Hi, next job for you: a small robot that carries a shopper's basket and follows them round. The buyer is a mobility-hire firm. They lend machines by the day to people who can't push a trolley or carry bags, and bring them out by car. They do their own repairs, so a fitter with hand tools has to reach the parts that wear, and those should be easy to reorder. We'd build 100 a year. Pitch it as a middle-priced product.

It has to carry 22.7 kg (50 lb), keep up with a slow walker at 1 m/s, run 7 hours and charge overnight. Keep it on 12 V like the rest of their fleet. Empty, I want 9 kg, because one person lifts it. Stay under 500 mm wide and 1,050 mm tall. Without tools it should pack down to 850 mm long and 350 mm high; the basket may come off for that. Expect 5 degree ramps, 10 mm door sills and wet car-park floors.

It must follow its own customer through a crowd, who can wear something small if that helps. It mustn't hurt people or drive down stairs, and anyone must be able to stop it. It mustn't roll away without power, yet staff must be able to push a dead one. People will put a hand on it, so when loaded it should take 25 N at the top without tipping or folding. We have the usual small-series set-up: turning, milling, sheet and tube work, welding and assembly in house. Outside we have casting, moulding, forming and printing of plastics, woodwork, sewing, circuit boards, heat treatment, plating and paint.

## Design

**What 22.7 kg does to a light machine**

I estimate 8.8 kg for the robot, so the full one weighs 31.5 kg, or 309 N. More than two thirds of that is shopping, and the customer decides where it lies. Three cases size the design:

- stopping on a slope with the goods slid forward
- climbing a sill from rest
- a hand pushing at the top, 942 mm up

25 N there gives 25 × 0.834 = 21 N m at a pivot 108 mm above the floor.

**Driven wheels in front, castors behind**

Leading castors would steady the robot under braking, but a small wheel would then meet every sill first. At full load, two 60 mm castors carrying 131 N need 147 N of push to start over a 10 mm edge, in front or behind, and the drives can give 109 N. With 125 mm driven wheels leading, the nose at least climbs under power, and only the castors need a run at it. They follow on a bent square tube.

The price is that the robot can pitch over its front axle. With the goods 123 mm behind the axle and 250 mm high, the common centre of mass lies 119 mm behind and 236 mm up. The castors then lift at 9.81 × 119/236 = 4.9 m/s². With the goods forward on an 8 degree descent that falls to 2.9. The controller brakes at 1.5.

**Keeping the shopping back, and off the mast**

A basket hung from the frame's crown would put 223 N × 0.29 m = 65 N m into it. Instead the bag stands on the deck, and its steel hoop only holds the mouth open. Hook-and-loop tape holds the floor, so the basket lifts off.

A polypropylene floor board has an apron that rises forward at 65 degrees and keeps goods out of the bag's nose. Its foot stands 45 mm behind the axle. If it stood 25 mm nearer the nose, 21 N at the top would tip the loaded robot down a 5 degree ramp. Under the bag and the shell, a 2 mm aluminium deck plate rests on the side flanges and the rear wall. If the flanges alone carried it, the stress would be 111 N × 80 mm / 97 mm³ = 92 MPa, about half of what 5052-H32 yields at.

**The drive**

Each wheel has a 35 W gearmotor: 0.08 N m × 25 × 0.8 = 1.6 N m at 168 rpm, which is 1.1 m/s. A 5 degree ramp asks 0.8 N m for gravity and about 0.2 for rolling. To climb a 10 mm sill from rest, each driven wheel needs 2.7 N m (89 N × 34 mm, less what the motors' reaction shifts to the castors), against 3.4 at the 8 A limit.

The wheel doesn't hang on the gearbox. A turned housing holds two sealed 608 bearings, and the wheel's middle stands 5.5 mm outside the outer one's middle. That bearing sees 89 N × 20.5/15 = 122 N.

Spring-applied brakes hold at least 0.08 × 25 = 2 N m a wheel, or 64 N at the floor. That holds the full load on 11 degrees. A yellow knob in the rear wall lifts both brakes by one cable, for pushing a dead robot.

**Picking one person out of a crowd**

A camera has to recognise a back among many. A worn beacon that sends a radio mark and a 40 kHz burst identifies itself. Two receivers 280 mm apart see 280 × sin 10° = 49 mm of path difference at ten degrees, or 140 microseconds. They need a clear view over the bag, so they sit in a head at 862 mm.

A single post would stand where the bag's floor has to reach back. Two 22 mm aluminium legs flare round the bag instead, and carry a curved mast and neck.

**Three hinges that don't drop the head**

The frame folds at the feet, at the crown and at the neck. Two index plungers lock the feet, a third locks the crown, and a thumb lever locks the neck. With all of them out, the frame must still not fall on a hand.

Gas springs would push one way only, and the feet and neck fold both ways. So each hinge has two phenolic washers pressed with 1,200 N by disc springs: 2 × 1,200 × 0.3 × 10.25 mm = 7.4 N m. The neck and head weigh at most about 1.6 N m on theirs. The mast needs about 3.7 N m, and the two feet together about 9 against 15.

If one foot's pin takes the whole 21 N m, it presses on its nylon hole with 669 N over 36 mm², or 19 MPa. The crown's pin works in a 4 mm steel plate.

**People, edges and stairs**

Four sonars in the nose slow the robot to 0.1 m/s before an obstacle. A sprung bumper with an 8 mm stroke then trips two switches. Its blade has wings that pass in front of the wheels and make it 420 mm wide. If it ended between the wheels, at 292 mm, the base's corners would rely on the sonars. Laser rangers under the chin watch the wheel tracks 620 mm ahead. Stopping from 1.1 m/s takes 1.1²/(2 × 1.5) m plus 70 ms, or 480 mm. Short-range floor sensors on bumper and tail watch for edges in curves, turns and reversing. The stop button behind the head opens the motor relay and drops the brakes without software.

**Making a hundred a year**

Moulds for the head, mast, neck, feet and crown would never pay back, so these are sintered PA12. That allows sockets, hinge seats and bosses in one piece. Mast and neck are split lengthwise so that the cable can be laid in. One spigot locates the halves, and the other stands in a slot 0.6 mm longer than wide, so scatter in the spacing doesn't stop them closing.

The 433 mm base shell is large and thin, so it is vacuum formed from ABS with 3 degrees of draft. Chassis and deck are laser-cut and bent. Axles, housings, hinge pins and hinge caps are turned.

**Battery and leads**

A 12.8 V, 7 Ah lithium iron phosphate pack for 17 A lies low behind the axle, and has its own charger. A sealed lead battery of that size is cheaper and simpler to charge, but roughly a kilogram heavier, which would make the robot 9.8 kg. At this current it also gives nearer 6.2 Ah, or 6.8 hours. The drives brake into the battery, so it is to be tested that the protection in a full pack doesn't cut them off.

One eight-core cable leaves an M8 socket in the rear wall, runs under the left leg, passes round the hubs of the crown's and the neck's hinges and ends in the head.

**Building and mending it**

Bumper, tail, drives and castors go on the chassis first, then battery and main board. Neck, mast and legs are built as one frame and lowered into their forks. Deck, shell, head and basket follow.

Four screws under the bag free shell and deck, and two more free the battery. With the shell off, a wheel comes off with one nut. Motors, castors, plungers, switches and battery are catalogue items.

**Check against the brief**

- 22.7 kg: to be tested. The deck's stress holds on paper; its sag isn't measured.
- 1 m/s: met straight ahead on the level, 1.1. Missed going down a 5 degree ramp, where the controller allows 0.7, and in curves, where it allows 0.5. Is that enough for your customers?
- 7 hours: to be tested with pauses, missed in steady walking. On paper the pack gives 12.8 × 7/11 = 8.1 h, but 11 W presumes pauses. In steady walking, relay and brakes take up to 12 W and the wheels 2 × 0.2 N m × 17.6 rad/s = 7 W, which gives about 4.7 h, and less once the electronics and the motors' losses are counted. That needs a larger pack, even if the brakes are held open with less current. How much of the day does it stand still?
- Overnight charge: met with a separate 1.5 A charger; 7 Ah / 1.5 A = 4.7 h, plus topping up.
- 12 V: met, by a 12.8 V pack.
- 9 kg: to be tested on a scale. The pieces as drawn come to an estimated 8.8, but that counts neither the leads nor the components on the boards. Together with the skids, second stop button, tail sonars and a larger pack, these may add more than the 0.2 left. With the basket off, the lift is about 7.9. May the basket come off for the lift?
- Width and height: met, 433 and 942 mm.
- Packed size: met, about 730 × 310 mm without the basket.
- 5 degree ramp: met, 1.0 of 1.6 N m.
- 10 mm sill: missed from rest, as the castors can't start against an edge over 7 mm. The robot must back off and roll at it. Lifting 131 N by 10 mm takes 1.31 J, and the drives give 109 N × 22 mm = 2.4 J on the way up, so a slow run should do. That is to be tested with the goods at the rear, and on a wet sill: from rest, the driven wheels need a friction of 34/52.5 = 0.65 at its edge.
- Wet floors: to be tested. The wheel bearings are sealed, the hinges are not.
- Following in a crowd: to be tested.
- Bumping people: missed in reverse, as nothing senses a person behind. Two sonars on the tail must guard reversing, and their holders and leads have to be worked out. Going forward, to be tested: from 0.1 m/s the robot needs 0.1²/(2 × 1.5) m, or 3.3 mm, of the 8 mm stroke. From 0.15 m/s it would need up to 7.5, which leaves little for delay. A push on the bumper's very end moves the nearer switch only about half as far as the end.
- Stairs: 480 of 620 mm on paper. The rangers' reach on dark floors is to be tested. Missed in curves: from 0.5 m/s the robot needs 83 + 35 = 118 mm, and the bumper's floor sensors look 114 mm ahead of the wheels. They must look further, or the curve speed must drop.
- Stopping by anyone: missed, as the head hides the button from people in front. A second one, in series, must stand upright in front of the cap and be pressed downward, as 17 N against the face would tip an empty robot back over its castors (86 N × 172 mm / 862 mm). Its seat above the lenses has to be worked out.
- Holding without power: met, up to 11 degrees, with the yellow knob in. Missed if it is left out, as it stays there and keeps the brakes lifted. A release that closes when the hand lets go has to be worked out.
- Pushing a dead one: to be tested. The knob frees the brakes, but the gearmotors' drag isn't known.
- 25 N at the top, loaded: to be tested. With the goods forward, the common centre of mass lies 104 mm behind the axle. On paper the robot then tips at 309 × 104/942 = 34 N on the level, and at 309 × (104 × cos 5° − 236 × sin 5°)/942 = 27 N facing down a 5 degree ramp. That is to be tested on the slope, as the weights are estimates and the apron may bend. Goods that shift 8 mm further forward use up the 2 N to spare. Whether it folds is open: how the chassis walls take the legs' load, and the feet's nylon holes their 19 MPa, is to be tested.
- Hand-tool repair: met for wheels, motors, castors and battery. Tyres and friction washers are glued and the wheel bearings pressed in, so they are changed with the piece that holds them, which we must stock.
- Price: not costed. Whether a middle price covers the printed parts, gearmotors and rangers has to be worked out.

Other weak spots: an empty robot tips forward at about 10 N on the cap. A lightly loaded one lifts its castors by up to 11 degrees in an emergency stop, by estimate, and drops back. Skids under the nose must catch both, though a hand still pushes an empty robot over them at about 18 N; their height over sills has to be worked out. Will people lean on it before it is filled? Then the skids must reach further forward. The hinge brakes rest on a friction of 0.3, so their screws can be reset. Below 0.18 the feet would let the frame drop, so they are to be tested wet. The hoop may bow slightly in hardening. The speed and slope limits depend on control software still to be written.

The model that follows doesn't have the tail sonars, second stop button, skids and self-closing brake release yet, nor the change for edges in curves. Please don't hire it out until these and the control software are done and tested, and the tests listed above are passed.

design.py (build123d, millimetres) builds the pieces and their assembly, and ends with product, the parts list, where each made piece names the folder of its shop programs. Its other words: bodies: what moves as one, the first standing still; joins: how the copies of a body hold; joints: a tree, each at 0 in the pose drawn; after: joints that move first; holds_by: the pair that keeps a setting, or hand, or load; loose: taken away before the rest moves; stops: copies that meet at the end of a range; couples: gears, screws, belts and cables; followers: pushed along until they touch; rolls: how it runs on the floor; springs: their two ends; cables: drawn only; order: each copy with the way it comes from, and how far; show: about six seconds of the product at work; along: threaded on before the wire is fixed; carries: the load of its use; yearly: how many are made in a year; spec: the ratings, loads, sizes and flows of such a product; drives: what moves each axis; tools: tool points with their payload. Part 1 of 4:

FILE: design.py
"""A folding robot that follows its owner and carries a basket. It faces -y; +x is its left."""

import functools
import math

from build123d import *


SIDES = (1, -1)  # left, right
UP = (Align.CENTER, Align.CENTER, Align.MIN)
DOWN = (Align.CENTER, Align.CENTER, Align.MAX)
CLEAR = {2.2: 2.4, 2.9: 3.2, 3: 3.4, 3.5: 3.8, 4: 4.5, 5: 5.5, 6: 6.6, 8: 8.5}  # clearance holes
PILOT = {1.7: 1.3, 2.2: 1.7, 2.9: 2.3, 3.5: 2.8}  # for thread-forming screws
LEAD_IN = 0.5

# Wheels
AXLE_Y, WHEEL_D, WHEEL_W, WHEEL_X = -76, 125, 38, 180
AXLE_Z = WHEEL_D / 2
RIM_D, RIM_W, TYRE_EDGE, TYRE_RIB = 102, 36, 5, (8, 1.5)
HUB_BOSS_D, HUB_BOSS, HUB_WEB, HUB_SPOKES = 34, (-0.5, 12.3), (7, 10.5), 6
HUB_SLEEVE_L, HUB_SLEEVE_BORE, WHEEL_WASHER = 14.5, 8.1, (18, 6.4, 1.6)

# Drive unit, measured outward from the gearbox face
GEARBOX_X, GEARBOX_D, GEARBOX_L, GEARBOX_PILOT, GEARBOX_PCD = 127, 42, 37, 25, 35
MOTOR_D, MOTOR_L, BRAKE_L, ENCODER_L, SHAFT_D, SHAFT_L, SHAFT_FLAT = 36, 57, 14, 8, 8, 20, 3
BEARING_D, BEARING_W, BEARING_RING, BEARING_AT, BEARING_SEAT = 22, 7, 12.5, (29, 44), 21.99  # 608-2RS in a K7 seat
HOUSING_D, HOUSING_BELL, HOUSING_NOSE, HOUSING_L, HOUSING_BORE, KEY_HOLE = 44, 23, 27, 51, 19, 6
PILOT_DEPTH, BEARING_WAY = 17, 22.5
SOCKET_D, SOCKET, SOCKET_DEPTH, SOCKET_DRILL, SET_SCREW_AT = 16, (5, 27), 16.5, (7.8, 17.5), 11
SPACER_D, SPACER_BORE, DRIVE_PIN, DRIVE_PIN_AT = 11.5, 8.2, (3, 22), 55.5
PIN_SLOT = (DRIVE_PIN[0] + 0.1, DRIVE_PIN_AT - HOUSING_L + DRIVE_PIN[0] / 2 + 0.5)  # in hub and sleeve: width, depth
AXLE_SHOULDER, AXLE_END, AXLE_THREAD, AXLE_RELIEF = 65, 76, 6, (4.6, 2)
GEARBOX_HOLES = [(GEARBOX_PCD / 2 * math.cos(math.radians(a)), GEARBOX_PCD / 2 * math.sin(math.radians(a))) for a in (45, 135, 225, 315)]
# Each brake has a hand release, a yoke that points down and to the rear; one Bowden cable draws the two yokes together
YOKE_AT, YOKE_ANGLE, YOKE_ARM, YOKE_T, YOKE_PIN, YOKE_THROW = -96, 225, 28, 3, 2, 8

# Base shell, in its own frame, which stands nose up
SHELL_W, SHELL_FRONT, NOSE_R, SHELL_TILT, SHELL_RIM_Z = 433, -189, 650, 5, 49
SHELL_REAR, STERN_R = 101, 450
SHELL_WALL, SHELL_DRAFT, SHELL_CORNER, SHELL_EDGE, DECK_Z = 2.5, 3, 15, 8, 128
# y, height of the wheel pod, x where its slope leaves the deck, x where it reaches the crown
POD_ROWS = [(-200, 128.5, 30, 215), (-150, 139, 100, 202), (-100, 154, 137, 186), (-50, 158, 138, 180), (0, 152, 138, 182), (50, 137, 138, 190), (110, 128.5, 138, 200)]
FOOT_SLOT = [(147, -4), (207, -4), (207, 130), (70, 130), (70, 52), (147, 52)]  # the way for foot, tail and cable, and for a hand to the rear wall
FOOT_SLOT_R, PIVOT_WINDOW = 11, 14
SONAR_ANGLES, SONAR_Z, SONAR_PITCH, CAN_D, CAN_L, CAN_HOLE = (-12.6, -4.2, 4.2, 12.6), 33, 26, 16, 12, 16.5
SONAR_BOARD, SONAR_BACK, SONAR_SCREWS = (45, 20, 1.6), 13, [(20.5, 8.3), (-20.5, -8.3)]  # HC-SR04
SONAR_CRYSTAL = (11, 4.5, 3.5)

# Chassis
TRAY_X, TRAY_FRONT, TRAY_Z = 152, -114, 34
TRAY_REAR, SHEET, SHEET_R, TRAY_FLANGE, FLANGE_END, FRONT_TOP, STEP_Z = 70, 2, 2, 30, 38, 82, 98
FLOOR_Z, PLATE_Z = TRAY_Z + SHEET, DECK_Z - SHELL_WALL - SHEET
REAR_STEPS = [(TRAY_X - SHEET - SHEET_R, 78), (127, PLATE_Z)]  # half widths of the rear wall, and their heights
PLATE_X, PLATE_LIP, PLATE_REAR_X = 148, 13, 112
DECK_SCREWS = [(s * 132, y) for s in SIDES for y in (-92, 24)]
CLINCH_NUTS = {4: (5.4, 7.9, 2), 6: (8.7, 11, 4)}  # shank, body, height
CLINCH_HOLE = CLINCH_NUTS[4][0]
SWITCH_AT, FUSE_AT, JACK_AT, RELEASE_AT = (94, 72), (-94, 90), (-94, 58), (-120, 55)  # x and z on the rear wall
SWITCH_HOLE, FUSE_D, JACK_D = (13, 19.2), 12, 8
MAST_SOCKET_AT, MAST_SOCKET_D, MAST_PLUG = (114, 112), 10, (10, 32)  # M8 connector of eight poles, IEC 61076-2-104
BATTERY, BATTERY_Y, PAD, PAD_SQUEEZE = (151, 94, 65), 20.5, (140, 84, 5), 1.6  # 12 V 7 Ah, on its side
BATTERY_Z, BATTERY_FRONT = FLOOR_Z + PAD[2] - PAD_SQUEEZE, BATTERY_Y - BATTERY[1] / 2
BATTERY_TABS = [(-62, 12), (-62, 53)]  # minus, plus
STRAP_W, STRAP_X, STRAP_FOOT, STRAP_TAB, STRAP_SCREW_X = 40, 77, 104, (36, 16), 94
STRAP_Y = BATTERY_FRONT + SHEET_R - 0.5 + STRAP_W / 2

# Tail and castors
TAIL_TUBE, TAIL_WALL, TAIL_CORNER, TAIL_Z, TAIL_START, TAIL_R = 20, 1.5, 2, 90, -54, 70
RIVET_NUT, RIVET_NUT_HEAD = (7, 9.5), (10, 1)  # M5, as set
TAIL_X = TRAY_X - SHEET - RIVET_NUT_HEAD[1] - TAIL_TUBE / 2  # the tube slides in with room on each side, and bears on the nuts' heads
TAIL_STRAIGHT, TAIL_KINK, TAIL_SLANT, CASTOR_ALONG = 134, 20, 108, 86
TAIL_BOLTS, STEM_SPACER, SPACER_PLAY = (-44, -19, 6), (12, 1.5), 0.1  # spacer: tube and wall
CASTOR_D, CASTOR_W, CASTOR_TRAIL, CASTOR_H, CASTOR_STEM = 60, 22, 20, TAIL_Z - TAIL_TUBE / 2, 30
# A floor sensor on each rear bend looks outward and down, into its drive wheel's track behind the castors
MOUNT_ANGLE, MOUNT_W, MOUNT_H, MOUNT_EAR, MOUNT_SCREWS, MOUNT_SENSOR, MOUNT_LOOK = 40, 36, 16, (19.5, 3), 16, (17, -8), 45  # ears and screws in degrees of the bend
GROMMET_ALONG, GROMMET_HOLE, TAIL_LEAD_D = 58, 10, 2.5  # the hole passes a JST PH plug of three poles

# Bumper: a blade under the nose that gives way against two springs
BLADE_X, BLADE_Z, BLADE_T, BLADE_PROUD, BUMP, BLADE_PAD = 146, 56.5, 3, 5, 8, 7
WING_X, WING_REAR = 210, -37  # the blade's wings pass in front of the wheels, with room for the stroke
TRIM_W, TRIM_GRIP, TRIM_T, TRIM_X = 9, 4, 6, WING_X - 3  # its rubber edge
GUIDE_X, GUIDE_Z, GUIDE_D, GUIDE_L, GUIDE_BOSS, GUIDE_WASHER, GUIDE_SLOT = 95, 69, 6, 40, (16, 22), 1, 7
BUMP_SWITCH_X, BUMP_SWITCH, BUMP_SWITCH_HOLES, BUMP_SWITCH_GAP = 68, (20, 22, 8), 13, 10.5
FLOOR_SENSOR_AT, FLOOR_SENSOR, FLOOR_SENSOR_HOLES = (126, -143, 68), (30, 12, 1.6), 23
FLOOR_OPTICS, FLOOR_SPOT = (13.6, 7, 8), (WHEEL_X, -190)  # each looks at the floor in its wheel's track
BUMP_SPRING = dict(wire=0.7, outer=8.5, active_coils=8, free_length=25, fitted_length=GUIDE_L - GUIDE_BOSS[1])

# Wishbone; slopes count from the rearward horizontal
FOOT_AT, WISH_L, WISH_SLOPE, FOOT_RANGE = (25, 108), 463, 47.5, (-40, 50)
LEG_SPLAY, LEG_D, LEG_WALL, LEG_L, LEG_FROM = 19, 22, 1.5, 400, 22
LEG_SOCKET_D, LEG_SOCKET_L, LEG_PLAY, LEG_BOLT, LEG_BOLT_SEAT = 30, 46, 0.3, 32, 17
CLIPS, CLIP_HOLE, CLIP_RISE = (95, 210, 325), 4.8, 15  # the mast cable's clips, under the left leg
CLEVIS_T, CLEVIS_R, CLEVIS_W, CLEVIS_WEB, CLEVIS_HALF, FOOT_LOCK = 4, 8, 54, 36, 12, -40
CLEVIS_WING = [(-4, 14.3), (-78, -9), (-78, -27), (8, -27), (8, 0)]  # takes the tail's bolts
CLEVIS_EYES = (15, 20)  # radius of the inner cheek, which a friction washer rubs on, and of the outer, which guides the thrust bush
FOOT_X = TRAY_X + CLEVIS_W / 2
PIVOT_D, PIVOT_L, FOOT_HUB_D, FOOT_W, SECTOR_R, SECTOR_W, LUG_R = 8, 50, 31, 40.5, 35, 20, 42
PLUNGER_THREAD, PLUNGER_NUTS = 18, (4, 13)
PLUNGER_D, PLUNGER_PIN, PLUNGER_STROKE, PLUNGER_GAP, PLUNGER_NUT = 10, 5, 8, 0.8, (16, 5)  # M10x1 index plunger, as GN 817-5-8-C

# Mast and neck lie on one arc; places along them are angles of that arc
SPINE_R, MAST_SLOPE, MAST_ARC, NECK_ARC = 350, 77.5, 45, 42
MAST_D, MAST_W, MAST_EDGE, MAST_ROOM, MAST_SOLID = 50, 30, 11, (43, 20, 7), 11
FLUTE, FLUTE_W, FLUTE_OFF, FLUTE_DEPTH = (11.5, 29.5), 15, -5, 2.5
MAST_SCREWS, NECK_SCREWS, SCREW_SEAT = [(22, 11), (7, -11)], [(9.5, 3), (26, 8)], 5  # the first of each pair locates the halves
SCREW_BOSS_D, SCREW_WELL_D, SPIGOT, SPIGOT_SOCKET = 10, 6.2, (6.4, 1.5), (6.7, 1.7)  # spigot and socket: diameter, height
SCREW_SLOT = 0.6  # at the second screw the right half's socket, hole and well are so much longer than wide
MID_RANGE, MID_DISC, MID_TONGUE, MID_CHEEK, MID_CAP, MID_LOCK = (0, 125), (28, 30), 13, 24, 44, -18
LOCK_T, LOCK_TAIL, LOCK_PLAY = 4, (58, 20, 8), 0.2  # steel lock plate: thickness; length, width and middle of its tail
LOCK_POCKET, LOCK_HUB = (0.25, 4.4), 24  # its pocket: play a side, depth; the halves bear on each other by a hub that passes through it
NECK_RANGE, TOP_DISC, TOP_TONGUE, TOP_CHEEK, TOP_CAP = (-90, 80), 34, 8, 20, 56
PIN_D, PIN_THREAD, PIN_FLAT, CAP_T, RUN, PUSH = 8, (4, 10, 13), (3, 4), 4, 0.3, 0.2
# At each hinge and foot three disc springs press a thrust bush, and so two phenolic washers, with 1,200 N. They are 4.65 high when free; the screw on the hinge's axis sets them,
WASHER, WASHER_SEAT, HINGE_GAP = (27, 15, 3), (27.3, 2.5), 0.5
BUSH_AF, BUSH_L, BUSH_FLOOR, BUSH_BORE, BUSH_SEAT, BUSH_PLAY = 27, 7.5, 3, 8.1, 20.4, 0.4  # a hexagon that slides in one cheek
DISC_SPRING, STACK_L, ADJUST = (20, 8.2, 1), 3.5, 0.8  # DIN 2093; the stack as set, and how far the screw can still go in
STOP_W, STOP_ARC, MID_STOP, TOP_STOP = 6, 24, (20, 242.5, 5), (22, 180, 2.5)  # stop lugs: radius, angle, depth in their grooves
CABLE_D, CABLE_HUB, CABLE_SLOT, PLUG_SLOT = 5, 13, 6, (22, 9)  # the last passes a JST PH plug of eight poles
BRIDGE, BRIDGE_R, BRIDGE_BOLTS, BRIDGE_BOLT_R, BRIDGE_SEAT = (255, 335), 47, (264, 325), 39, 17
NECK_ROWS = [(2, 50, 30, 11), (8.5, 49, 35, 14), (15, 47, 39, 17), (21.5, 45, 41, 19), (28, 44, 42, 20)]  # angle, depth, width, edge
NECK_WALL, NECK_SPIGOT, NECK_END_SCREW = 3, 42, 12
LEVER_W, LEVER_PIVOT, LEVER_PIN, LEVER_THROW, LEVER_FACE, LEVER_BACK = 14, (-46, 8), 4, 14, 26.8, 19.5
LEVER_REACH, LEVER_END = 67, (141, 154.5)  # its end is an arc about the pivot, from the raised pad to the back
SCOOP_AT, SCOOP_R = (-16, 17), 60  # the thumb's scoop in the mast: the pad stays proud of it when it is pressed home
LEVER_SPRING_AT, LEVER_POCKET, TOOTH_AT, TOOTH_W, TOOTH_SLANT = -15, (7.6, 3), (31.5, 140), 6, 119
NECK_SETTINGS = (0, -30, -65)  # the notches of the lock
LEVER_SPRING = dict(wire=0.7, outer=7, active_coils=11, free_length=32, fitted_length=25.5)

# Head
HEAD_A, HEAD_R, HEAD_X, HEAD_WALL = 121, 73, 114, 2.2
CAP_RISE, CAP_X, CAP_ARC, CAP_SKIN, CAP_TAB = 6.5, 113.8, 96, 1.8, (12, 3)
EAR_L, EAR_R, EAR_FACE, EAR_WALL, RECEIVER_X, RECEIVER_SEAT = 56, 25, 13, 2, 26, 18
EAR_NECK, EAR_FLANGE, SLEEVE_BORE = (16, 24), (21, 29), 15.6
EYE_Z, EYE_DEPTH, EYE_SIDE = -2, 30, 4
LARGE_EYE = dict(x=37, d=58, dome=85, proud=1.5)
SMALL_EYE = dict(x=-38, d=36, dome=45, proud=2.5)
HEAD_SCREWS = [(s * x, z) for x, z in ((55, 38), (70, -36)) for s in SIDES]
HEAD_SCREW_SEAT, EAR_SEAM = 6, (0.8, 0.4)  # the seam round the ear's face: width, depth
POWER_X, BUTTON_RISE, BUTTON_D, BUTTON_L, BUTTON_SEAT, BUTTON_PANEL, BUTTON_NUT = -44, 25, 16, 26, (23, 1), 4, (19, 3)  # on the back of the head
# The stop button stands upright in a pod behind the cap, and is pressed toward the middle between the wheels
STOP_AT, STOP_LEAN, STOP_STROKE, POD_D, POD_L, POD_WALL = (76, 54), 8, 3, 29, 38, 3
# Two laser rangers under the chin look at the floor in the wheels' tracks
DROP_AT, DROP_LOOK, DROP_SPLAY, DROP_SENSOR, DROP_OPTICS, DROP_HOLES = (17, -3, -60), 45, 12, (30, 15, 1.6), (14, 7, 6), 25

# Boards and the places of their sockets
BOARD_T, STANDOFF_L = 1.6, 50
MAIN_BOARD, MAIN_HOLES = (200, 64), [(s * 75, t * 27) for s in SIDES for t in SIDES]
NOSE_SOCKETS = dict(sonar=(-50, -23, 23, 50), bump=(37, -37), floor=(63, -63))  # x, along the front edge
REAR_SOCKETS, SOCKET_ROW = dict(encoder=(13, -13), brake=(24, -24), motor=(36, -36), mast=59, battery=-62, charger=-88), 25
TAIL_SOCKETS = [(91, 18), (91, 8)]
HEAD_BOARD, HEAD_BOARD_Y, HEAD_HOLES = (168, 42), -8, [(s * 78, t * 15) for s in SIDES for t in SIDES]
HEAD_POSTS = [(-1, 17), (-1, -17)]  # they back the board where plugs are pushed in
HEAD_SOCKETS = dict(mast=(0, -4), eye=(30, -30), stop=(6, -15), power=(-8, -15), left_drop=(46, 15), right_drop=(-46, 15))  # the ears' sockets stand at the board's ends
HEAD_LOOP = [(50, 24, -16), (50, 24, 22), (8, 24, 22)]  # the mast cable's slack, for the neck's turn and for taking off the face
EAR_LOOP = [(106, 2), (92, 28), (58, 44), (58, 26), (96, 10), (96, HEAD_BOARD_Y + 4)]  # x and y: slack, so that the face can be plugged in beside the rear shell
BUTTON_LOOP = [(0, 30, 54), (26, 26, 54), (26, 14, 30)]  # the same, from the button's terminals
SONAR_LOOP = (122, -128, 104, 5)  # the same for the base shell: x and y of the turn, lowest z, pitch
EYE_BOARD, EYE_HOLES, EYE_SOCKET = (30, 20), [(11.5, 0), (-11.5, 0)], (0, -6)

# Beacon: its owner clips it on, and it is stowed in the basket
BEACON_CASE, BEACON_R, BEACON_WALL, BEACON_CAN_X, BEACON_STOWED = (88, 46, 19), 5, 2, -31, (0, 60)
BEACON_BOARD, BEACON_BOARD_AT, BEACON_HOLES = (56, 40), (12, 0, 2.5), [(24, -16), (-24, 16)]
BEACON_SWITCH_X, BEACON_SOCKET_Y, BEACON_CLIP = -16, -3, (64, 16, 2, 3)  # clip: length, width, thickness, gap

# Basket
HOOP_AT, HOOP_TILT, HOOP_X, HOOP_DEPTH = (-61, 31), 6.5, 185, 412  # its rear lies so far down the wishbone and in front of it, from the middle hinge
HOOP_SLANT, HOOP_REAR_R, HOOP_FRONT_R, SLEEVE_D, SLEEVE_FROM = 35, 170, 70, 14, 22
HOOP_D, HOOP_WALL, HOOP_PEG, HOOP_PEG_X, HOOP_PEG_R = 10, 1, 48, 25, 25
HOOP_SOCKET, HOOP_BOSS_D, HOOP_PLAY, HOOP_CHAMFER = 29, 18, 0.4, 0.4
CLOTH, BAG_MOUTH, BAG_LEVELS, BAG_POINTS = 1.5, 2, 22, 80
# The bag's floor reaches back between the legs, so that the goods stand well behind the axle
# height at y = 0, half width, front, front corner, where the sides turn in, half of the rear's flat, rear
BAG_ROWS = [(108, 104, -134, 40, 30, 76, 136), (128, 121, -152, 40, 30, 86, 150), (148, 146, -165, 35, 15, 82, 162), (170, 190, -167, 52, -10, 66, 175), (205, 196, -158, 65, 8, 52, 192),
            (255, 190, -150, 62, 42, 38, 212), (305, 182, -141, 62, 85, 28, 232), (350, 177, -133, 63, 112, 24, 250)]
BAG_SIDE_R, BAG_REAR_R = 150, 40
TAPE, TAPE_AT = (50, 190, 1), (42, -15)  # hook and loop tape holds the bag on the deck: 190 cm2 bear over 1,000 N of shear, and peel with 20 N
BAG_FLOOR = DECK_Z + 2 * TAPE[2]
# creases of the slack cloth: from, to, depth
CREASES = [((-108, -140, 366), (-22, -152, 222), -8), ((14, -140, 368), (12, -150, 262), -5), ((118, -136, 352), (14, -152, 222), -11), ((150, -135, 312), (82, -150, 244), -9),
           ((-155, -152, 206), (-42, -163, 186), 7), ((14, -160, 199), (140, -164, 165), -7), ((-172, -120, 300), (-156, -150, 206), -11), ((98, -156, 220), (176, -140, 190), 8),
           ((-150, -132, 350), (-112, -136, 368), -6), ((-183, -60, 370), (-196, -70, 215), -9), ((183, -50, 370), (194, -80, 215), -9), ((-170, 70, 385), (-180, 20, 230), -10),
           ((168, 80, 385), (184, 10, 230), -10), ((-90, 215, 400), (-110, 140, 260), -11), ((100, 210, 400), (60, 150, 250), -12), ((-10, 255, 400), (-30, 170, 260), -9),
           ((-140, -158, 154), (-168, -146, 158), 9), ((140, -158, 154), (168, -146, 158), 9), ((-75, -140, 340), (-120, -150, 232), 5), ((62, -138, 356), (36, -146, 290), 5)]
CREASE_W, FLOOR_BOARD, FLOOR_BOARD_T, FLOOR_BOARD_R = 16, [(115, -143), (115, 25), (80, 142)], 3, 30
APRON_Y, APRON_W, APRON_L, APRON_SLOPE, APRON_R, APRON_RELIEF = -31, 170, 160, 65, 6, 4  # keeps the goods out of the bag's nose, and behind the axle
HANDLE_X, HANDLE_W, HANDLE_Y, HANDLE_FOOT, HANDLE_R, HANDLE_SLOPE, HANDLE_L, HANDLE_TOP = 54, 20, -8, 28, 8, 40, 68, 22
TIE_W, TIE_T, TIE_TOP, TIE_SLOPE, TIE_TWIST, TIE_L, BUCKLE = 25, 2, (-149.5, 216), 20, 3, 62, (31, 26, 6)


def polar(r, angle, at=(0, 0)):
    return (at[0] + r * math.cos(math.radians(angle)), at[1] + r * math.sin(math.radians(angle)))


def aim(origin, z_dir, x_dir=None):
    return Plane(origin=origin, x_dir=x_dir, z_dir=z_dir).location


def link_frame(at, slope):
    """X runs along the link, Y toward its front, Z along its hinge."""
    return aim((0, *at), (1, 0, 0), (0, *polar(1, slope)))


def spine(angle, off=0):
    """A place on the arc of mast and neck, off toward its front."""
    return Location((*polar(SPINE_R - off, angle - 90, (0, SPINE_R)), 0), angle)


def across(angle):
    return Plane(spine(angle) * Plane.YZ.location)


def on_axle(side, x):
    return aim((side * x, AXLE_Y, AXLE_Z), (side, 0, 0), (0, 0, 1))


def leg_frame(side, along):
    """In the wishbone's frame: Z runs up the leg, Y toward its front."""
    return Location((0, 0, side * FOOT_X), (0, 90 + side * LEG_SPLAY, 0)) * Pos(0, 0, along)


def sonar_frame(angle):
    """In the shell's frame: on the nose, Z outward, X up."""
    r = NOSE_R - SONAR_Z * math.tan(math.radians(SHELL_DRAFT))
    return Location((0, SHELL_FRONT + NOSE_R, SONAR_Z), angle) * Location((0, -r, 0), (90 - SHELL_DRAFT, 0, 90))


def eye_frame(eye):
    """In the head's frame: on the face, Z outward."""
    y = -HEAD_R * math.sqrt(1 - (eye["x"] / HEAD_A) ** 2)
    out = Vector(eye["x"] / HEAD_A ** 2, y / HEAD_R ** 2, 0).normalized()
    return aim((eye["x"], y, EYE_Z), out, (-out.Y, out.X, 0))


def floor_frame(side):
    """A floor sensor's place: it looks along -Z."""
    at = Vector(side * FLOOR_SENSOR_AT[0], *FLOOR_SENSOR_AT[1:])
    back = at - Vector(side * FLOOR_SPOT[0], FLOOR_SPOT[1], 0)
    return aim(at, back, (back.Y, -back.X, 0))


def mount_frame(side):
    """On the outer wall of the tail's rear bend, in the tail's frame: X outward."""
    return Location((side * TAIL_REAR_CENTRE[0], TAIL_REAR_CENTRE[1], 0), 90 - side * (90 - MOUNT_ANGLE)) * Pos(TAIL_OUTER_R, 0, 0)


def slant_frame(side, along):
    """On the outer wall of the tail's slant, in the tail's frame: Z outward, X up."""
    x, y = polar(TAIL_TUBE / 2, TAIL_KINK, polar(along, 90 + TAIL_KINK, TAIL_BEND_END))
    return aim((side * x, y, 0), (*polar(1, 90 - side * (90 - TAIL_KINK)), 0), (0, 0, 1))


def drop_frame(side):
    """A drop sensor's place in the head's frame: it looks along -Z."""
    return Location((side * DROP_AT[0], *DROP_AT[1:]), side * DROP_SPLAY) * Rot(DROP_LOOK - 90, 0, 0)


def button_frame(x):
    """In the head's frame: on its back, Z outward."""
    y, z = polar(HEAD_R * math.sqrt(1 - (x / HEAD_A) ** 2), BUTTON_RISE)
    return aim((x, y, z), (x / HEAD_A ** 2, y / HEAD_R ** 2, z / HEAD_R ** 2), (0, -z, y)) * Pos(0, 0, -BUTTON_SEAT[1])


def lens_rim(eye):
    return eye["proud"] - eye["dome"] + math.sqrt(eye["dome"] ** 2 - eye["d"] ** 2 / 4)


MID_AT = polar(WISH_L, WISH_SLOPE, FOOT_AT)
FOOT_SHIFT = (CLEVIS_W - FOOT_W) / 2 - CLEVIS_T - HINGE_GAP  # the hub lies against the inner cheek; the room beside it is for going in, and then for the thrust bush
TOP_HUB, MID_HUB = (tongue + HINGE_GAP + BUSH_FLOOR + STACK_L for tongue in (TOP_TONGUE, MID_TONGUE))  # where the caps' hubs end: the left on the pin, the right on the springs
SHELL = Location((0, 0, SHELL_RIM_Z), (-SHELL_TILT, 0, 0))
WISH, CROWN, MAST = link_frame(FOOT_AT, WISH_SLOPE), link_frame(MID_AT, WISH_SLOPE), link_frame(MID_AT, MAST_SLOPE)
NECK = MAST * spine(MAST_ARC)
HEAD = Location((NECK * spine(NECK_ARC)).position)
NECK_END = spine(NECK_ROWS[-1][0]) * Pos(NECK_SPIGOT, 0, 0) * Plane.YZ.location
HOOP = Location((CROWN * Pos(*HOOP_AT)).position, (HOOP_TILT, 0, 0))
TAIL_BEND_END = polar(TAIL_R, TAIL_KINK, (TAIL_X - TAIL_R, TAIL_START + TAIL_STRAIGHT))
CASTOR_AT = polar(CASTOR_ALONG, 90 + TAIL_KINK, TAIL_BEND_END)
TAIL_REAR_CENTRE, TAIL_OUTER_R = polar(TAIL_R, 180 + TAIL_KINK, polar(TAIL_SLANT, 90 + TAIL_KINK, TAIL_BEND_END)), TAIL_R + TAIL_TUBE / 2
TAIL_BACK = 2 * TAIL_REAR_CENTRE[0]
MOUNT_EYE = aim((MOUNT_SENSOR[0], 0, MOUNT_SENSOR[1]), Rot(0, MOUNT_LOOK - 90, 0).z_axis.direction, (0, 1, 0))  # the sensor in its mount's frame: it looks along -Z
MOUNT_HOLES = [Location((-TAIL_OUTER_R, 0, 0), s * MOUNT_SCREWS) * aim((TAIL_OUTER_R, 0, 0), (1, 0, 0)) for s in SIDES]
MID_PLUNGER = Rot(0, 0, MID_LOCK - WISH_SLOPE) * Pos(MID_DISC[0] + PLUNGER_GAP, 0, LOCK_T / 2 - LOCK_POCKET[1]) * Rot(0, 90, 0)
YOKE = Location((0, 0, YOKE_AT), YOKE_ANGLE)  # in the gearmotor's frame: X along the arm, Y along its pivot
FOOT_PLUNGER = Rot(0, 0, FOOT_LOCK) * Pos(SECTOR_R + PLUNGER_GAP, 0, 0) * Rot(0, 90, 0)
HEAD_PCB = aim((0, HEAD_BOARD_Y, 0), (0, 1, 0), (1, 0, 0))
MAIN_PCB = Pos(0, AXLE_Y, FLOOR_Z + STANDOFF_L)
BUMPER = Pos(0, TRAY_FRONT, BLADE_Z)
BLADE_CENTRE = (0, (SHELL * Pos(0, SHELL_FRONT, 0)).position.Y - BLADE_PROUD - TRAY_FRONT + NOSE_R)  # of its edge, in the bumper's frame
POD = Location((0, *STOP_AT), (-STOP_LEAN, 0, 0))  # the stop button's seat in the head's frame
HOOP_SEAT = Location((HOOP_AT[0], HOOP_AT[1] - HOOP_PEG, 0), (-90, 0, 0))  # the sockets' floor in the crown's frame; Z is the way out
TIE = Location((0, *TIE_TOP), (90 - TIE_SLOPE, TIE_TWIST, 0))
HANDLE_RISE = Pos(0, 0, HANDLE_R + TIE_T) * Rot(HANDLE_SLOPE, 0, 0) * Pos(0, 0, -HANDLE_R - TIE_T)
BEACON_PCB, FLIP = Pos(*BEACON_BOARD_AT), Rot(180, 0, 0)
MID_BUSH = Rot(0, 0, 90) * FLIP  # in the crown's frame: a flat of the bush faces the stop lug


def turned(points):
    """A solid of revolution from (radius, height) corners."""
    with BuildPart() as part:
        with BuildSketch(Plane.XZ):
            Polygon(*points, align=None)
        revolve(axis=Axis.Z)
    return part.part


def sector(r0, r1, a0, a1):
    with BuildSketch() as sketch:
        with BuildLine():
            for r in (r0, r1):
                CenterArc((0, 0), r, a0, a1 - a0)
            for a in (a0, a1):
                Line(polar(r0, a), polar(r1, a))
        make_face()
    return sketch.sketch


def strip(points, thickness, radius):
    """The section of bent sheet along its middle line."""
    with BuildSketch() as sketch:
        with BuildLine():
            FilletPolyline(*points, radius=radius + thickness / 2)
        trace(line_width=thickness)
    return sketch.sketch


def bore(d, z0, z1):
    """A hole with a lead-in at both ends, to be subtracted."""
    r = d / 2
    return turned([(0, z0), (r + LEAD_IN, z0), (r, z0 + LEAD_IN), (r, z1 - LEAD_IN), (r + LEAD_IN, z1), (0, z1)])


def tube(outside, inside, length):
    with BuildPart() as part:
        with BuildSketch():
            Circle(outside / 2)
            Circle(inside / 2, mode=Mode.SUBTRACT)
        extrude(amount=length)
    return part.part


def coil(spring):
    return tube(spring["outer"], spring["outer"] - 2 * spring["wire"], spring["fitted_length"])


def outer_rim(part, end):
    """The largest circle at the low (0) or high (-1) end."""
    return part.edges().filter_by(GeomType.CIRCLE).group_by(Axis.Z)[end].sort_by(SortBy.RADIUS)[-1]


# ---------------------------------------------------------------- base

@functools.cache
def shell_body(inset):
    """The shell's outer form, or with an inset the room in it."""
    half, front, rear = SHELL_W / 2 - inset, SHELL_FRONT + inset, SHELL_REAR - inset
    nose, stern = (r - inset - math.sqrt((r - inset) ** 2 - half ** 2) for r in (NOSE_R, STERN_R))
    sections = []
    for y, crown, x0, x1 in POD_ROWS:
        shift, low, high = 0.65 * inset * (crown - DECK_Z) / (x1 - x0), DECK_Z - inset, crown - inset
        with BuildSketch(SHELL.inverse() * Plane.XZ.offset(-y).location) as section:
            with BuildLine():
                Line((-x0 - shift, low), (x0 + shift, low))
                for s in SIDES:
                    Bezier(*[(s * (x + shift), z) for x, z in ((x0, low), ((x0 + x1) / 2, low), ((x0 + x1) / 2, high), (x1, high))])
                    Line((s * (x1 + shift), high), (s * 240, high))
                Polyline((240, high), (240, 260), (-240, 260), (-240, high))
            make_face()
        sections.append(section.sketch.face())
    with BuildPart() as part:
        with BuildSketch() as plan:
            with BuildLine():
                ThreePointArc((-half, front + nose), (0, front), (half, front + nose))
                ThreePointArc((half, rear - stern), (0, rear), (-half, rear - stern))
                for s in SIDES:
                    Line((s * half, front + nose), (s * half, rear - stern))
            make_face()
            fillet(plan.vertices(), SHELL_CORNER - inset)
        extrude(amount=125, taper=SHELL_DRAFT)
        loft(sections, mode=Mode.SUBTRACT)
        walls = [f for f in part.faces() if f.bounding_box().min.Z < 1]
        top = [e for f in walls for e in f.edges() if e.bounding_box().min.Z > 30]
        fillet(top, SHELL_EDGE - inset)
    return part.part


def shell_holes():
    """Mouth (Z outward), diameter and depth of each drilled hole, in the shell's frame."""
    holes = [(sonar_frame(a) * Pos(s * SONAR_PITCH / 2, 0, 0), CAN_HOLE, 10) for a in SONAR_ANGLES for s in SIDES]
    level = [(Pos(x, y, DECK_Z), CLEAR[4], 6) for x, y in DECK_SCREWS]
    level += [(aim((s * (SHELL_W / 2 - 2), *FOOT_AT), (s, 0, 0)), PIVOT_WINDOW, 16) for s in SIDES]
    return holes + [(SHELL.inverse() * at, d, depth) for at, d, depth in level]


def foot_slot(side):
    with BuildSketch() as sketch:
        Polygon(*[(side * x, y) for x, y in FOOT_SLOT[::side]], align=None)
        fillet(sketch.vertices(), FOOT_SLOT_R)
    return sketch.sketch


def make_base_shell():
    outer, room, slots = shell_body(0), shell_body(SHELL_WALL), [foot_slot(s) for s in SIDES]
    with BuildPart() as part:
        add(outer)
        add(room, mode=Mode.SUBTRACT)
        extrude(slots[0] + slots[1], amount=125, dir=(0, 0, 1), mode=Mode.SUBTRACT)
        add([at * Solid.make_cylinder(d / 2, depth + 2, Plane.XY.offset(-depth)) for at, d, depth in shell_holes()], mode=Mode.SUBTRACT)
    return part.part


def side_wall_holes():
    """y, z and diameter."""
    return ([(AXLE_Y, AXLE_Z, HOUSING_NOSE + 0.3), (*FOOT_AT, CLINCH_NUTS[6][0])] + [(AXLE_Y + a, AXLE_Z + b, CLEAR[4]) for a, b in GEARBOX_HOLES]
            + [(y, TAIL_Z, CLEAR[5]) for y in TAIL_BOLTS])


def floor_holes():
    return [(x, AXLE_Y + y, CLEAR[3]) for x, y in MAIN_HOLES] + [(s * STRAP_SCREW_X, STRAP_Y, CLINCH_HOLE) for s in SIDES]


def flange_holes():
    return [(x, y, CLINCH_HOLE) for x, y in DECK_SCREWS] + [(s * (GEARBOX_X + SET_SCREW_AT), AXLE_Y, 8) for s in SIDES]


def front_wall_holes():
    return [(s * GUIDE_X, GUIDE_Z, WASHERS[5][1]) for s in SIDES]


def rear_wall_holes():
    return [(*FUSE_AT, FUSE_D + 0.3), (*JACK_AT, JACK_D + 0.2), (*MAST_SOCKET_AT, MAST_SOCKET_D + 0.2), (*RELEASE_AT, PLUNGER_D + 0.2)]


def make_chassis():
    corner, m = SHEET + SHEET_R, SHEET / 2
    x, z, top = TRAY_X - m, TRAY_Z + m, PLATE_Z - m
    channel = strip([(TRAY_FLANGE - TRAY_X, top), (-x, top), (-x, z), (x, z), (x, top), (TRAY_X - TRAY_FLANGE, top)], SHEET, SHEET_R)
    ends = strip([(TRAY_FRONT + m, FRONT_TOP), (TRAY_FRONT + m, z), (TRAY_REAR - m, z), (TRAY_REAR - m, PLATE_Z)], SHEET, SHEET_R)
    with BuildPart() as part:
        extrude(Plane.XZ.offset(corner - TRAY_REAR) * channel, amount=TRAY_REAR - TRAY_FRONT - 2 * corner, dir=(0, -1, 0))
        with Locations((0, FLANGE_END, STEP_Z)):  # the folded legs pass here
            Box(2 * TRAY_X, 50, 50, align=(Align.CENTER, Align.MIN, Align.MIN), mode=Mode.SUBTRACT)
        extrude(Plane.YZ * ends, amount=TRAY_X - corner, both=True)
        for (_, height), (half, _) in zip(REAR_STEPS, REAR_STEPS[1:]):  # ways for the tail
            with Locations(*[(s * (half + 20), TRAY_REAR, height) for s in SIDES]):
                Box(40, 2 * SHEET, 60, align=UP, mode=Mode.SUBTRACT)
        for plane, holes, depth in ((Plane.YZ, side_wall_holes(), TRAY_X), (Plane.XY.offset(z), floor_holes(), m), (Plane.XY.offset(top), flange_holes(), m),
                                    (Plane.XZ.offset(-TRAY_FRONT - m), front_wall_holes(), m), (Plane.XZ.offset(m - TRAY_REAR), rear_wall_holes(), m)):
            with BuildSketch(plane):
                for a, b, d in holes:
                    with Locations((a, b)):
                        Circle(d / 2)
            extrude(amount=depth, both=True, mode=Mode.SUBTRACT)
        with Locations((SWITCH_AT[0], TRAY_REAR, SWITCH_AT[1])):
            Box(SWITCH_HOLE[0], 2 * SHEET, SWITCH_HOLE[1], mode=Mode.SUBTRACT)
    return part.part


def make_deck_plate():  # carries the load from the shell to the side walls
    m, start = SHEET / 2, TRAY_FRONT + SHEET + SHEET_R
    lip = strip([(TRAY_FRONT + m, SHEET - PLATE_LIP), (TRAY_FRONT + m, m), (TRAY_REAR, m)], SHEET, SHEET_R)
    with BuildPart() as part:
        extrude(Plane.YZ * lip, amount=PLATE_REAR_X, both=True)
        with BuildSketch():
            with Locations((0, (start + FLANGE_END) / 2 + 1)):
                RectangleRounded(2 * PLATE_X, FLANGE_END - start - 2, 4)
        extrude(amount=SHEET)
        with Locations(*[(x, y, SHEET) for x, y in DECK_SCREWS]):
            Hole(CLEAR[4] / 2)
    return part.part


def make_battery_strap():
    m = SHEET / 2
    top, x = BATTERY_Z - FLOOR_Z + BATTERY[2] + m, STRAP_X + m
    hat = strip([(-STRAP_FOOT, m), (-x, m), (-x, top), (x, top), (x, m), (STRAP_FOOT, m)], SHEET, SHEET_R)
    y = -STRAP_W / 2 - SHEET_R - m
    tab = strip([(y, top + m - STRAP_TAB[1]), (y, top), (0, top)], SHEET, SHEET_R)
    with BuildPart() as part:
        extrude(Plane.XZ * hat, amount=STRAP_W / 2, both=True)
        extrude(Plane.YZ * tab, amount=STRAP_TAB[0] / 2, both=True)
        with Locations(*[(s * STRAP_SCREW_X, 0, SHEET) for s in SIDES]):
            Hole(CLEAR[4] / 2, SHEET)
    return part.part


def make_battery_pad():
    with BuildPart() as part:
        with BuildSketch():
            RectangleRounded(*PAD[:2], 8)
        extrude(amount=PAD[2])
    return part.part


def tail_wall_holes():
    """Mouth (Z outward) and diameter of each hole in the outer wall: for rivet nuts, sensor mounts and grommets."""
    return ([(aim((s * (TAIL_X + TAIL_TUBE / 2), y, 0), (s, 0, 0)), RIVET_NUT[0] + SPACER_PLAY) for s in SIDES for y in TAIL_BOLTS]
            + [(mount_frame(s) * at, PILOT[2.9]) for s in SIDES for at in MOUNT_HOLES] + [(slant_frame(s, GROMMET_ALONG), GROMMET_HOLE) for s in SIDES])


def make_tail():
    slant_end = polar(TAIL_SLANT, 90 + TAIL_KINK, TAIL_BEND_END)
    with BuildPart() as part:
        with BuildLine() as path:
            Line((TAIL_X, TAIL_START), (TAIL_X, TAIL_START + TAIL_STRAIGHT))
            JernArc((TAIL_X, TAIL_START + TAIL_STRAIGHT), (0, 1), TAIL_R, TAIL_KINK)
            Line(TAIL_BEND_END, slant_end)
            bend = JernArc(slant_end, polar(1, 90 + TAIL_KINK), TAIL_R, 90 - TAIL_KINK)
            Line(bend @ 1, (0, (bend @ 1).Y))
            mirror(about=Plane.YZ)
        with BuildSketch(Plane.XZ.offset(-TAIL_START)):
            with Locations((TAIL_X, 0)):
                RectangleRounded(TAIL_TUBE, TAIL_TUBE, TAIL_CORNER)
                RectangleRounded(TAIL_TUBE - 2 * TAIL_WALL, TAIL_TUBE - 2 * TAIL_WALL, TAIL_CORNER - TAIL_WALL, mode=Mode.SUBTRACT)
        sweep(path=path.wire())
        with Locations(*[(s * CASTOR_AT[0], CASTOR_AT[1], TAIL_TUBE / 2) for s in SIDES]):
            CounterBoreHole(CLEAR[8] / 2, (STEM_SPACER[0] + SPACER_PLAY) / 2, TAIL_TUBE / 2, TAIL_TUBE)
        for at, d in tail_wall_holes():
            with Locations(at):
                Hole(d / 2, TAIL_TUBE / 2)
    return part.part


def make_sensor_mount():
    """A hood round a floor sensor, with two ears that lie on the tail's bend"""
    (length, width, _), (ear, thick), depth = FLOOR_SENSOR, MOUNT_EAR, FLOOR_OPTICS[2] + 1
    corner = lambda y, z: tuple((MOUNT_EYE * Pos(0, y, z)).position)[::2]
    with BuildPart() as part:
        with BuildSketch(Plane.XZ) as side:
            Polygon((-thick, MOUNT_H / 2), (-thick, -MOUNT_H / 2), corner(width / 2 + 3, -depth), corner(-width / 2 - 3, -depth), corner(-width / 2 - 3, 4), (thick, MOUNT_H / 2), align=None)
            fillet(side.vertices().sort_by(Axis.X)[3:], 2)
        extrude(amount=MOUNT_W / 2, both=True)
        extrude(Pos(-TAIL_OUTER_R, 0) * sector(TAIL_OUTER_R - 1, TAIL_OUTER_R + thick, -ear, ear), amount=MOUNT_H / 2, both=True)
        with Locations((-TAIL_OUTER_R, 0, 0)):
            Cylinder(TAIL_OUTER_R, 60, rotation=(0, 0, 90), mode=Mode.SUBTRACT)
        with Locations(MOUNT_EYE):
            Box(length + 1, width + 1, 40, align=UP, mode=Mode.SUBTRACT)
            Box(FLOOR_OPTICS[0] + 2, FLOOR_OPTICS[1] + 2, depth, align=DOWN, mode=Mode.SUBTRACT)
            with GridLocations(FLOOR_SENSOR_HOLES, 1, 2, 1):
                Hole(PILOT[2.2] / 2, depth)
        with Locations(*MOUNT_HOLES):
            Hole(CLEAR[2.9] / 2, thick + 1)
    return part.part


def make_stem_spacer():  # keeps the castor's stem from crushing the tail
    return tube(STEM_SPACER[0], STEM_SPACER[0] - 2 * STEM_SPACER[1], TAIL_TUBE - TAIL_WALL)


def bush_hexagon(play):
    """The thrust bush's section, or with play its hole; a flat faces X."""
    with BuildSketch() as sketch:
        RegularPolygon((BUSH_AF + play) / 2, 6, major_radius=False, rotation=30)
    return sketch.sketch


def clevis_cheek(inner):
    """The pivot is the origin, X points rearward and Y up."""
    with BuildSketch() as sketch:
        Rectangle(CLEVIS_WEB - CLEVIS_R, 2 * CLEVIS_HALF, rotation=FOOT_LOCK, align=(Align.MIN, Align.CENTER))
        Circle(CLEVIS_EYES[0] if inner else CLEVIS_EYES[1])
        if inner:
            Polygon(*CLEVIS_WING, align=None)
            fillet(sketch.vertices().group_by(Axis.X)[0], 6)
            with Locations(*[(y - FOOT_AT[0], TAIL_Z - FOOT_AT[1]) for y in TAIL_BOLTS]):
                Circle(CLEAR[5] / 2, mode=Mode.SUBTRACT)
            Circle(PIVOT_D / 2 + 0.05, mode=Mode.SUBTRACT)  # the screw's shoulder slides in it
        else:
            add(Rot(0, 0, FOOT_LOCK) * bush_hexagon(BUSH_PLAY), mode=Mode.SUBTRACT)
    return sketch.sketch


def clevis(side):
    web, half, start = CLEVIS_WEB + CLEVIS_T / 2, (CLEVIS_W - CLEVIS_T) / 2, CLEVIS_WEB - CLEVIS_R - CLEVIS_T
    bend = strip([(start, -half), (web, -half), (web, half), (start, half)], CLEVIS_T, CLEVIS_R)
    cheeks = [Pos(0, 0, -side * half) * clevis_cheek(True), Pos(0, 0, side * half) * clevis_cheek(False)]
    with BuildPart() as part:
        extrude(Rot(0, 0, FOOT_LOCK) * (Plane.XZ * bend), amount=CLEVIS_HALF, both=True)
        for cheek in cheeks:
            extrude(cheek, amount=CLEVIS_T / 2, both=True)
        with Locations(FOOT_PLUNGER):
            Cylinder(PLUNGER_D / 2, 4 * CLEVIS_T, mode=Mode.SUBTRACT)  # M10x1 for the plunger
    return part.part


def make_left_clevis():
    return clevis(1)


def make_right_clevis():
    return clevis(-1)


# ---------------------------------------------------------------- drive

def make_axle_housing():
    seat, inner, outer, c = BEARING_SEAT / 2, BEARING_AT[0], BEARING_AT[1], LEAD_IN
    body = turned([(GEARBOX_PILOT / 2 + c, 0), (HOUSING_D / 2 - c, 0), (HOUSING_D / 2, c), (HOUSING_D / 2, HOUSING_BELL - c), (HOUSING_D / 2 - c, HOUSING_BELL),
                   (HOUSING_NOSE / 2, HOUSING_BELL), (HOUSING_NOSE / 2, HOUSING_L - c), (HOUSING_NOSE / 2 - c, HOUSING_L), (seat + c, HOUSING_L), (seat, HOUSING_L - c),
                   (seat, outer), (HOUSING_BORE / 2, outer), (HOUSING_BORE / 2, inner + BEARING_W), (seat, inner + BEARING_W), (seat, inner - 1),
                   (BEARING_WAY / 2, inner - 2), (BEARING_WAY / 2, PILOT_DEPTH + 1.5), (GEARBOX_PILOT / 2, PILOT_DEPTH), (GEARBOX_PILOT / 2, c)])
    with BuildPart() as part:
        add(body)
        with Locations(*GEARBOX_HOLES):
            Hole(CLEAR[4] / 2)
        with Locations(aim((HOUSING_D / 2, 0, SET_SCREW_AT), (1, 0, 0))):  # for the set screw's key
            Hole(KEY_HOLE / 2, HOUSING_D / 2)
    return part.part

def make_axle():
    r, c, (start, end), drill = SHAFT_D / 2, LEAD_IN, SOCKET, SOCKET_DRILL[0] / 2
    relief, thread, floor = AXLE_RELIEF[0] / 2, AXLE_THREAD / 2, start + SOCKET_DRILL[1]
    body = turned([(r + c, start), (SOCKET_D / 2 - c, start), (SOCKET_D / 2, start + c), (SOCKET_D / 2, end - c), (SOCKET_D / 2 - c, end), (SPACER_D / 2, end),
                   (SPACER_D / 2, BEARING_AT[0]), (r, BEARING_AT[0]), (r, AXLE_SHOULDER - c), (r - c, AXLE_SHOULDER), (relief, AXLE_SHOULDER), (relief, AXLE_SHOULDER + AXLE_RELIEF[1]),
                   (thread, AXLE_SHOULDER + AXLE_RELIEF[1]), (thread, AXLE_END - 0.8), (thread - 0.8, AXLE_END), (0, AXLE_END), (0, floor + drill * math.tan(math.radians(20))),
                   (drill, floor), (drill, start + SOCKET_DEPTH), (r, start + SOCKET_DEPTH), (r, start + c)])
    with BuildPart() as part:
        add(body)
        with Locations(aim((SOCKET_D / 2, 0, SET_SCREW_AT), (1, 0, 0))):
            Hole(2, SOCKET_D / 2)  # M4 set screw on the motor shaft's flat
        with Locations(aim((0, 0, DRIVE_PIN_AT), (1, 0, 0))):
            Hole(DRIVE_PIN[0] / 2)
    return part.part


def make_bearing_spacer():
    return tube(SPACER_D, SPACER_BORE, BEARING_AT[1] - BEARING_AT[0] - BEARING_W)


def make_hub_sleeve():  # takes the wheel nut's clamp to the bearings, past the nylon hub
    with BuildPart() as part:
        add(tube(SPACER_D, HUB_SLEEVE_BORE, HUB_SLEEVE_L))
        Box(SPACER_D, *PIN_SLOT, align=UP, mode=Mode.SUBTRACT)
    return part.part


def make_wheel_hub():
    rim, w, (rib_w, rib_h), (z0, z1) = RIM_D / 2, RIM_W / 2, TYRE_RIB, HUB_BOSS
    boss, land = HUB_BOSS_D / 2, GEARBOX_X + HOUSING_L - WHEEL_X
    body = turned([(0, z0), (boss, z0), (boss, HUB_WEB[0]), (rim - 3.5, HUB_WEB[0]), (rim - 3, -w), (rim - 1, -w), (rim, 1 - w),
                   (rim, -rib_w / 2), (rim - rib_h, -rib_w / 2), (rim - rib_h, rib_w / 2), (rim, rib_w / 2), (rim, w - 1), (rim - 1, w), (rim - 7, w), (rim - 10, HUB_WEB[1]),
                   (boss + 2, HUB_WEB[1]), (boss, z1), (0, z1)])
    with BuildPart() as part:
        add(body)
        with BuildSketch(Plane.XY.offset(z0)):
            with PolarLocations((boss + rim - 4) / 2, HUB_SPOKES, 30):
                Rectangle(rim - boss, 3)
        extrude(amount=HUB_WEB[0] - z0)
        add(bore(SPACER_D + 0.1, z0, z1), mode=Mode.SUBTRACT)
        with BuildSketch(Plane.XY.offset(land)):  # takes the drive pin
            SlotOverall(DRIVE_PIN[1] + 4, PIN_SLOT[0])
        extrude(amount=PIN_SLOT[1], mode=Mode.SUBTRACT)
    return part.part


def make_tyre():
    with BuildPart() as part:
        with BuildSketch(Plane.XZ) as section:
            with Locations((RIM_D / 2, 0)):
                Rectangle((WHEEL_D - RIM_D) / 2, WHEEL_W, align=(Align.MIN, Align.CENTER))
                fillet(section.vertices().group_by(Axis.X)[-1], TYRE_EDGE)
                Rectangle(TYRE_RIB[1], TYRE_RIB[0], align=(Align.MAX, Align.CENTER))
        revolve(axis=Axis.Z)
    return part.part


# ---------------------------------------------------------------- nose

def make_bumper():
    """The origin lies on the chassis's front wall, at the blade's underside. Only its edge shows."""
    boss_y, boss_z = GUIDE_BOSS[1] / 2 - GUIDE_L - GUIDE_WASHER, GUIDE_Z - BLADE_Z
    switch_y, sensors = -BUMP_SWITCH_GAP - BUMP_SWITCH[1] / 2, [BUMPER.inverse() * floor_frame(s) for s in SIDES]
    with BuildPart() as part:
        with Locations(*sensors):
            Box(*FLOOR_SENSOR[:2], 30, align=DOWN)
        Box(2 * BLADE_X, 200, 40, align=UP, mode=Mode.INTERSECT)
        with BuildSketch() as plan:
            with Locations((0, -BUMP)):  # the rear edge is the stop
                Rectangle(2 * BLADE_X, 100, align=(Align.CENTER, Align.MAX))
            with Locations((0, WING_REAR)):
                Rectangle(2 * WING_X, 60, align=(Align.CENTER, Align.MAX))
            with Locations(BLADE_CENTRE):
                Circle(NOSE_R, mode=Mode.INTERSECT)
            fillet(plan.vertices().sort_by(Axis.Y)[:6], 2)
            fillet(plan.vertices().group_by(Axis.Y)[-1], 8)
        extrude(amount=BLADE_T)
        with Locations(*[(s * GUIDE_X, boss_y) for s in SIDES]):
            Box(*GUIDE_BOSS, boss_z + GUIDE_BOSS[0] / 2, align=UP)
        with Locations(*[(s * BUMP_SWITCH_X, switch_y) for s in SIDES]):
            Box(*BUMP_SWITCH[:2], BLADE_PAD, align=UP)
        with Locations((0, boss_y)):
            Box(2 * GUIDE_X, 3, BLADE_PAD, align=UP)
        with Locations(*[(s * BUMP_SWITCH_X, switch_y, BLADE_PAD) for s in SIDES]):
            with GridLocations(BUMP_SWITCH_HOLES, 1, 2, 1):
                Hole(PILOT[2.2] / 2)
        with Locations(*sensors):
            Box(FLOOR_OPTICS[0] + 1, FLOOR_OPTICS[1] + 1, 60, mode=Mode.SUBTRACT)
            with GridLocations(FLOOR_SENSOR_HOLES, 1, 2, 1):
                Hole(PILOT[2.2] / 2, 7)
        with BuildSketch(Plane.XZ.offset(-boss_y)):  # slots, so that it can swing when one corner is pressed
            with Locations(*[(s * GUIDE_X, boss_z) for s in SIDES]):
                SlotOverall(GUIDE_SLOT, GUIDE_D + RUN)
        extrude(amount=GUIDE_BOSS[1] / 2, both=True, mode=Mode.SUBTRACT)
        chamfer(part.edges(Select.LAST).group_by(Axis.Y)[0], LEAD_IN)
    return part.part


def make_bumper_spring():
    return coil(BUMP_SPRING)


def make_sonar_holder():
    """The module's board lies at z = 0; the far face is glued to the shell"""
    depth = SONAR_BACK - SHELL_WALL - 0.15
    with BuildPart() as part:
        Box(SONAR_BOARD[0] + 2, SONAR_BOARD[1] + 3, depth, align=UP)
        chamfer(part.edges().filter_by(Axis.Y).group_by(Axis.Z)[-1], 1.5)
        add([Pos(s * SONAR_PITCH / 2, 0, 0) * bore(CAN_D + 0.3, 0, depth) for s in SIDES], mode=Mode.SUBTRACT)
        with Locations(*SONAR_SCREWS):
            Cylinder(PILOT[1.7] / 2, 6, align=UP, mode=Mode.SUBTRACT)
        Box(SONAR_CRYSTAL[0] + 2, 2 * SONAR_BOARD[1], SONAR_CRYSTAL[2] + 0.7, align=UP, mode=Mode.SUBTRACT)  # room for the crystal and the header's pins
    return part.part


# ---------------------------------------------------------------- wishbone

def foot(side):
    """X runs up the wishbone, Z along the pivot"""
    lock, frame = FOOT_LOCK - WISH_SLOPE, Pos(0, 0, -side * FOOT_X) * leg_frame(side, 0)
    hub, holes = Pos(0, 0, -side * FOOT_SHIFT), [lock - turn for turn in (0, *FOOT_RANGE)]
    rim = sector(5, LUG_R, holes[2] - 30, 0)
    with BuildPart() as part:
        with Locations(frame):
            Cylinder(LEG_SOCKET_D / 2, LEG_FROM + LEG_SOCKET_L, align=UP)
        extrude(rim, amount=SECTOR_W / 2, both=True)
        with BuildSketch():  # the web's track: its ends are the stops
            add(sector(SECTOR_R, LUG_R + 1, holes[2], holes[1]))
            for angle in holes[1:]:
                with Locations(Rot(0, 0, angle) * Pos(CLEVIS_WEB - 2, 0)):
                    Rectangle(12, 2 * CLEVIS_HALF, align=(Align.MIN, Align.CENTER))
            Circle(SECTOR_R, mode=Mode.SUBTRACT)
        extrude(amount=SECTOR_W, both=True, mode=Mode.SUBTRACT)
        with Locations(hub):
            Cylinder(FOOT_HUB_D / 2, FOOT_W)
        with Locations(frame * Pos(0, 0, LEG_FROM + LEG_BOLT) * Rot(90, 0, 0)):
            Cylinder(5.5, 2 * LEG_BOLT_SEAT)
            Hole(CLEAR[4] / 2)
        add(frame * socket(LEG_D + LEG_PLAY, LEG_FROM, LEG_SOCKET_L), mode=Mode.SUBTRACT)
        add(hub * hinge_eye(FOOT_W / 2), mode=Mode.SUBTRACT)
        with Locations(*[Rot(0, 0, angle) * Pos(SECTOR_R, 0, 0) * Rot(0, 90, 0) for angle in holes]):
            Hole((PLUNGER_PIN + RUN) / 2, PLUNGER_STROKE + 1)
    return part.part


def hinge_eye(half):
    """The bore of a turning link, with a friction washer's seat at each end, to be subtracted."""
    r, seat, floor = (PIN_D + RUN) / 2, WASHER_SEAT[0] / 2, half - WASHER_SEAT[1]
    end = [(r, floor - LEAD_IN), (r + LEAD_IN, floor), (seat, floor), (seat, half), (0, half)]
    return turned([(x, -z) for x, z in end[::-1]] + end)


def socket(d, floor, depth, lead_in=1):
    """A blind hole with a lead-in, to be subtracted."""
    r, mouth = d / 2, floor + depth
    return turned([(0, floor), (r, floor), (r, mouth - lead_in), (r + lead_in, mouth), (0, mouth)])


def make_left_foot():
    return foot(1)


def make_right_foot():
    return foot(-1)


def leg_holes(cable):
    """Place along the tube, direction and diameter; the clips' holes pierce one wall only."""
    return [(LEG_BOLT, (0, 1, 0), CLEAR[4], LEG_D), (LEG_L - LEG_BOLT, (1, 0, 0), CLEAR[4], LEG_D)] + [(z, (0, -1, 0), CLIP_HOLE, LEG_D / 2) for z in CLIPS if cable]


def leg(cable):
    with BuildPart() as part:
        add(tube(LEG_D, LEG_D - 2 * LEG_WALL, LEG_L))
        for z, way, d, depth in leg_holes(cable):
            with Locations(aim(Vector(way) * LEG_D / 2 + Vector(0, 0, z), way)):
                Hole(d / 2, depth)
    return part.part


def make_left_leg():
    return leg(True)


def make_right_leg():
    return leg(False)


def hinge_seat(side, cap, inner, outer):
    """What a cheek loses, with Z outward. The left one holds the pin, by a flat that stops and clocks it; in the right one the thrust bush slides, and the cap floats."""
    hub = inner + BUSH_FLOOR + STACK_L
    with BuildPart() as part:
        if side > 0:
            add(bore(PIN_D + PUSH, inner, hub))
            with Locations((PIN_FLAT[0] + PUSH / 2, 0, hub - PIN_FLAT[1])):
                Box(PIN_D, 2 * PIN_D, PIN_FLAT[1], align=(Align.MIN, Align.CENTER, Align.MIN), mode=Mode.SUBTRACT)
            with Locations((0, 0, hub)):
                Cylinder(8.3, 30, align=UP)
        else:
            extrude(Pos(0, 0, inner) * bush_hexagon(BUSH_PLAY), amount=30)
        with Locations((0, 0, outer - CAP_T / 2 - ADJUST * (side < 0))):
            Cylinder(cap / 2 + 0.4, 30, align=UP)
    return part.part
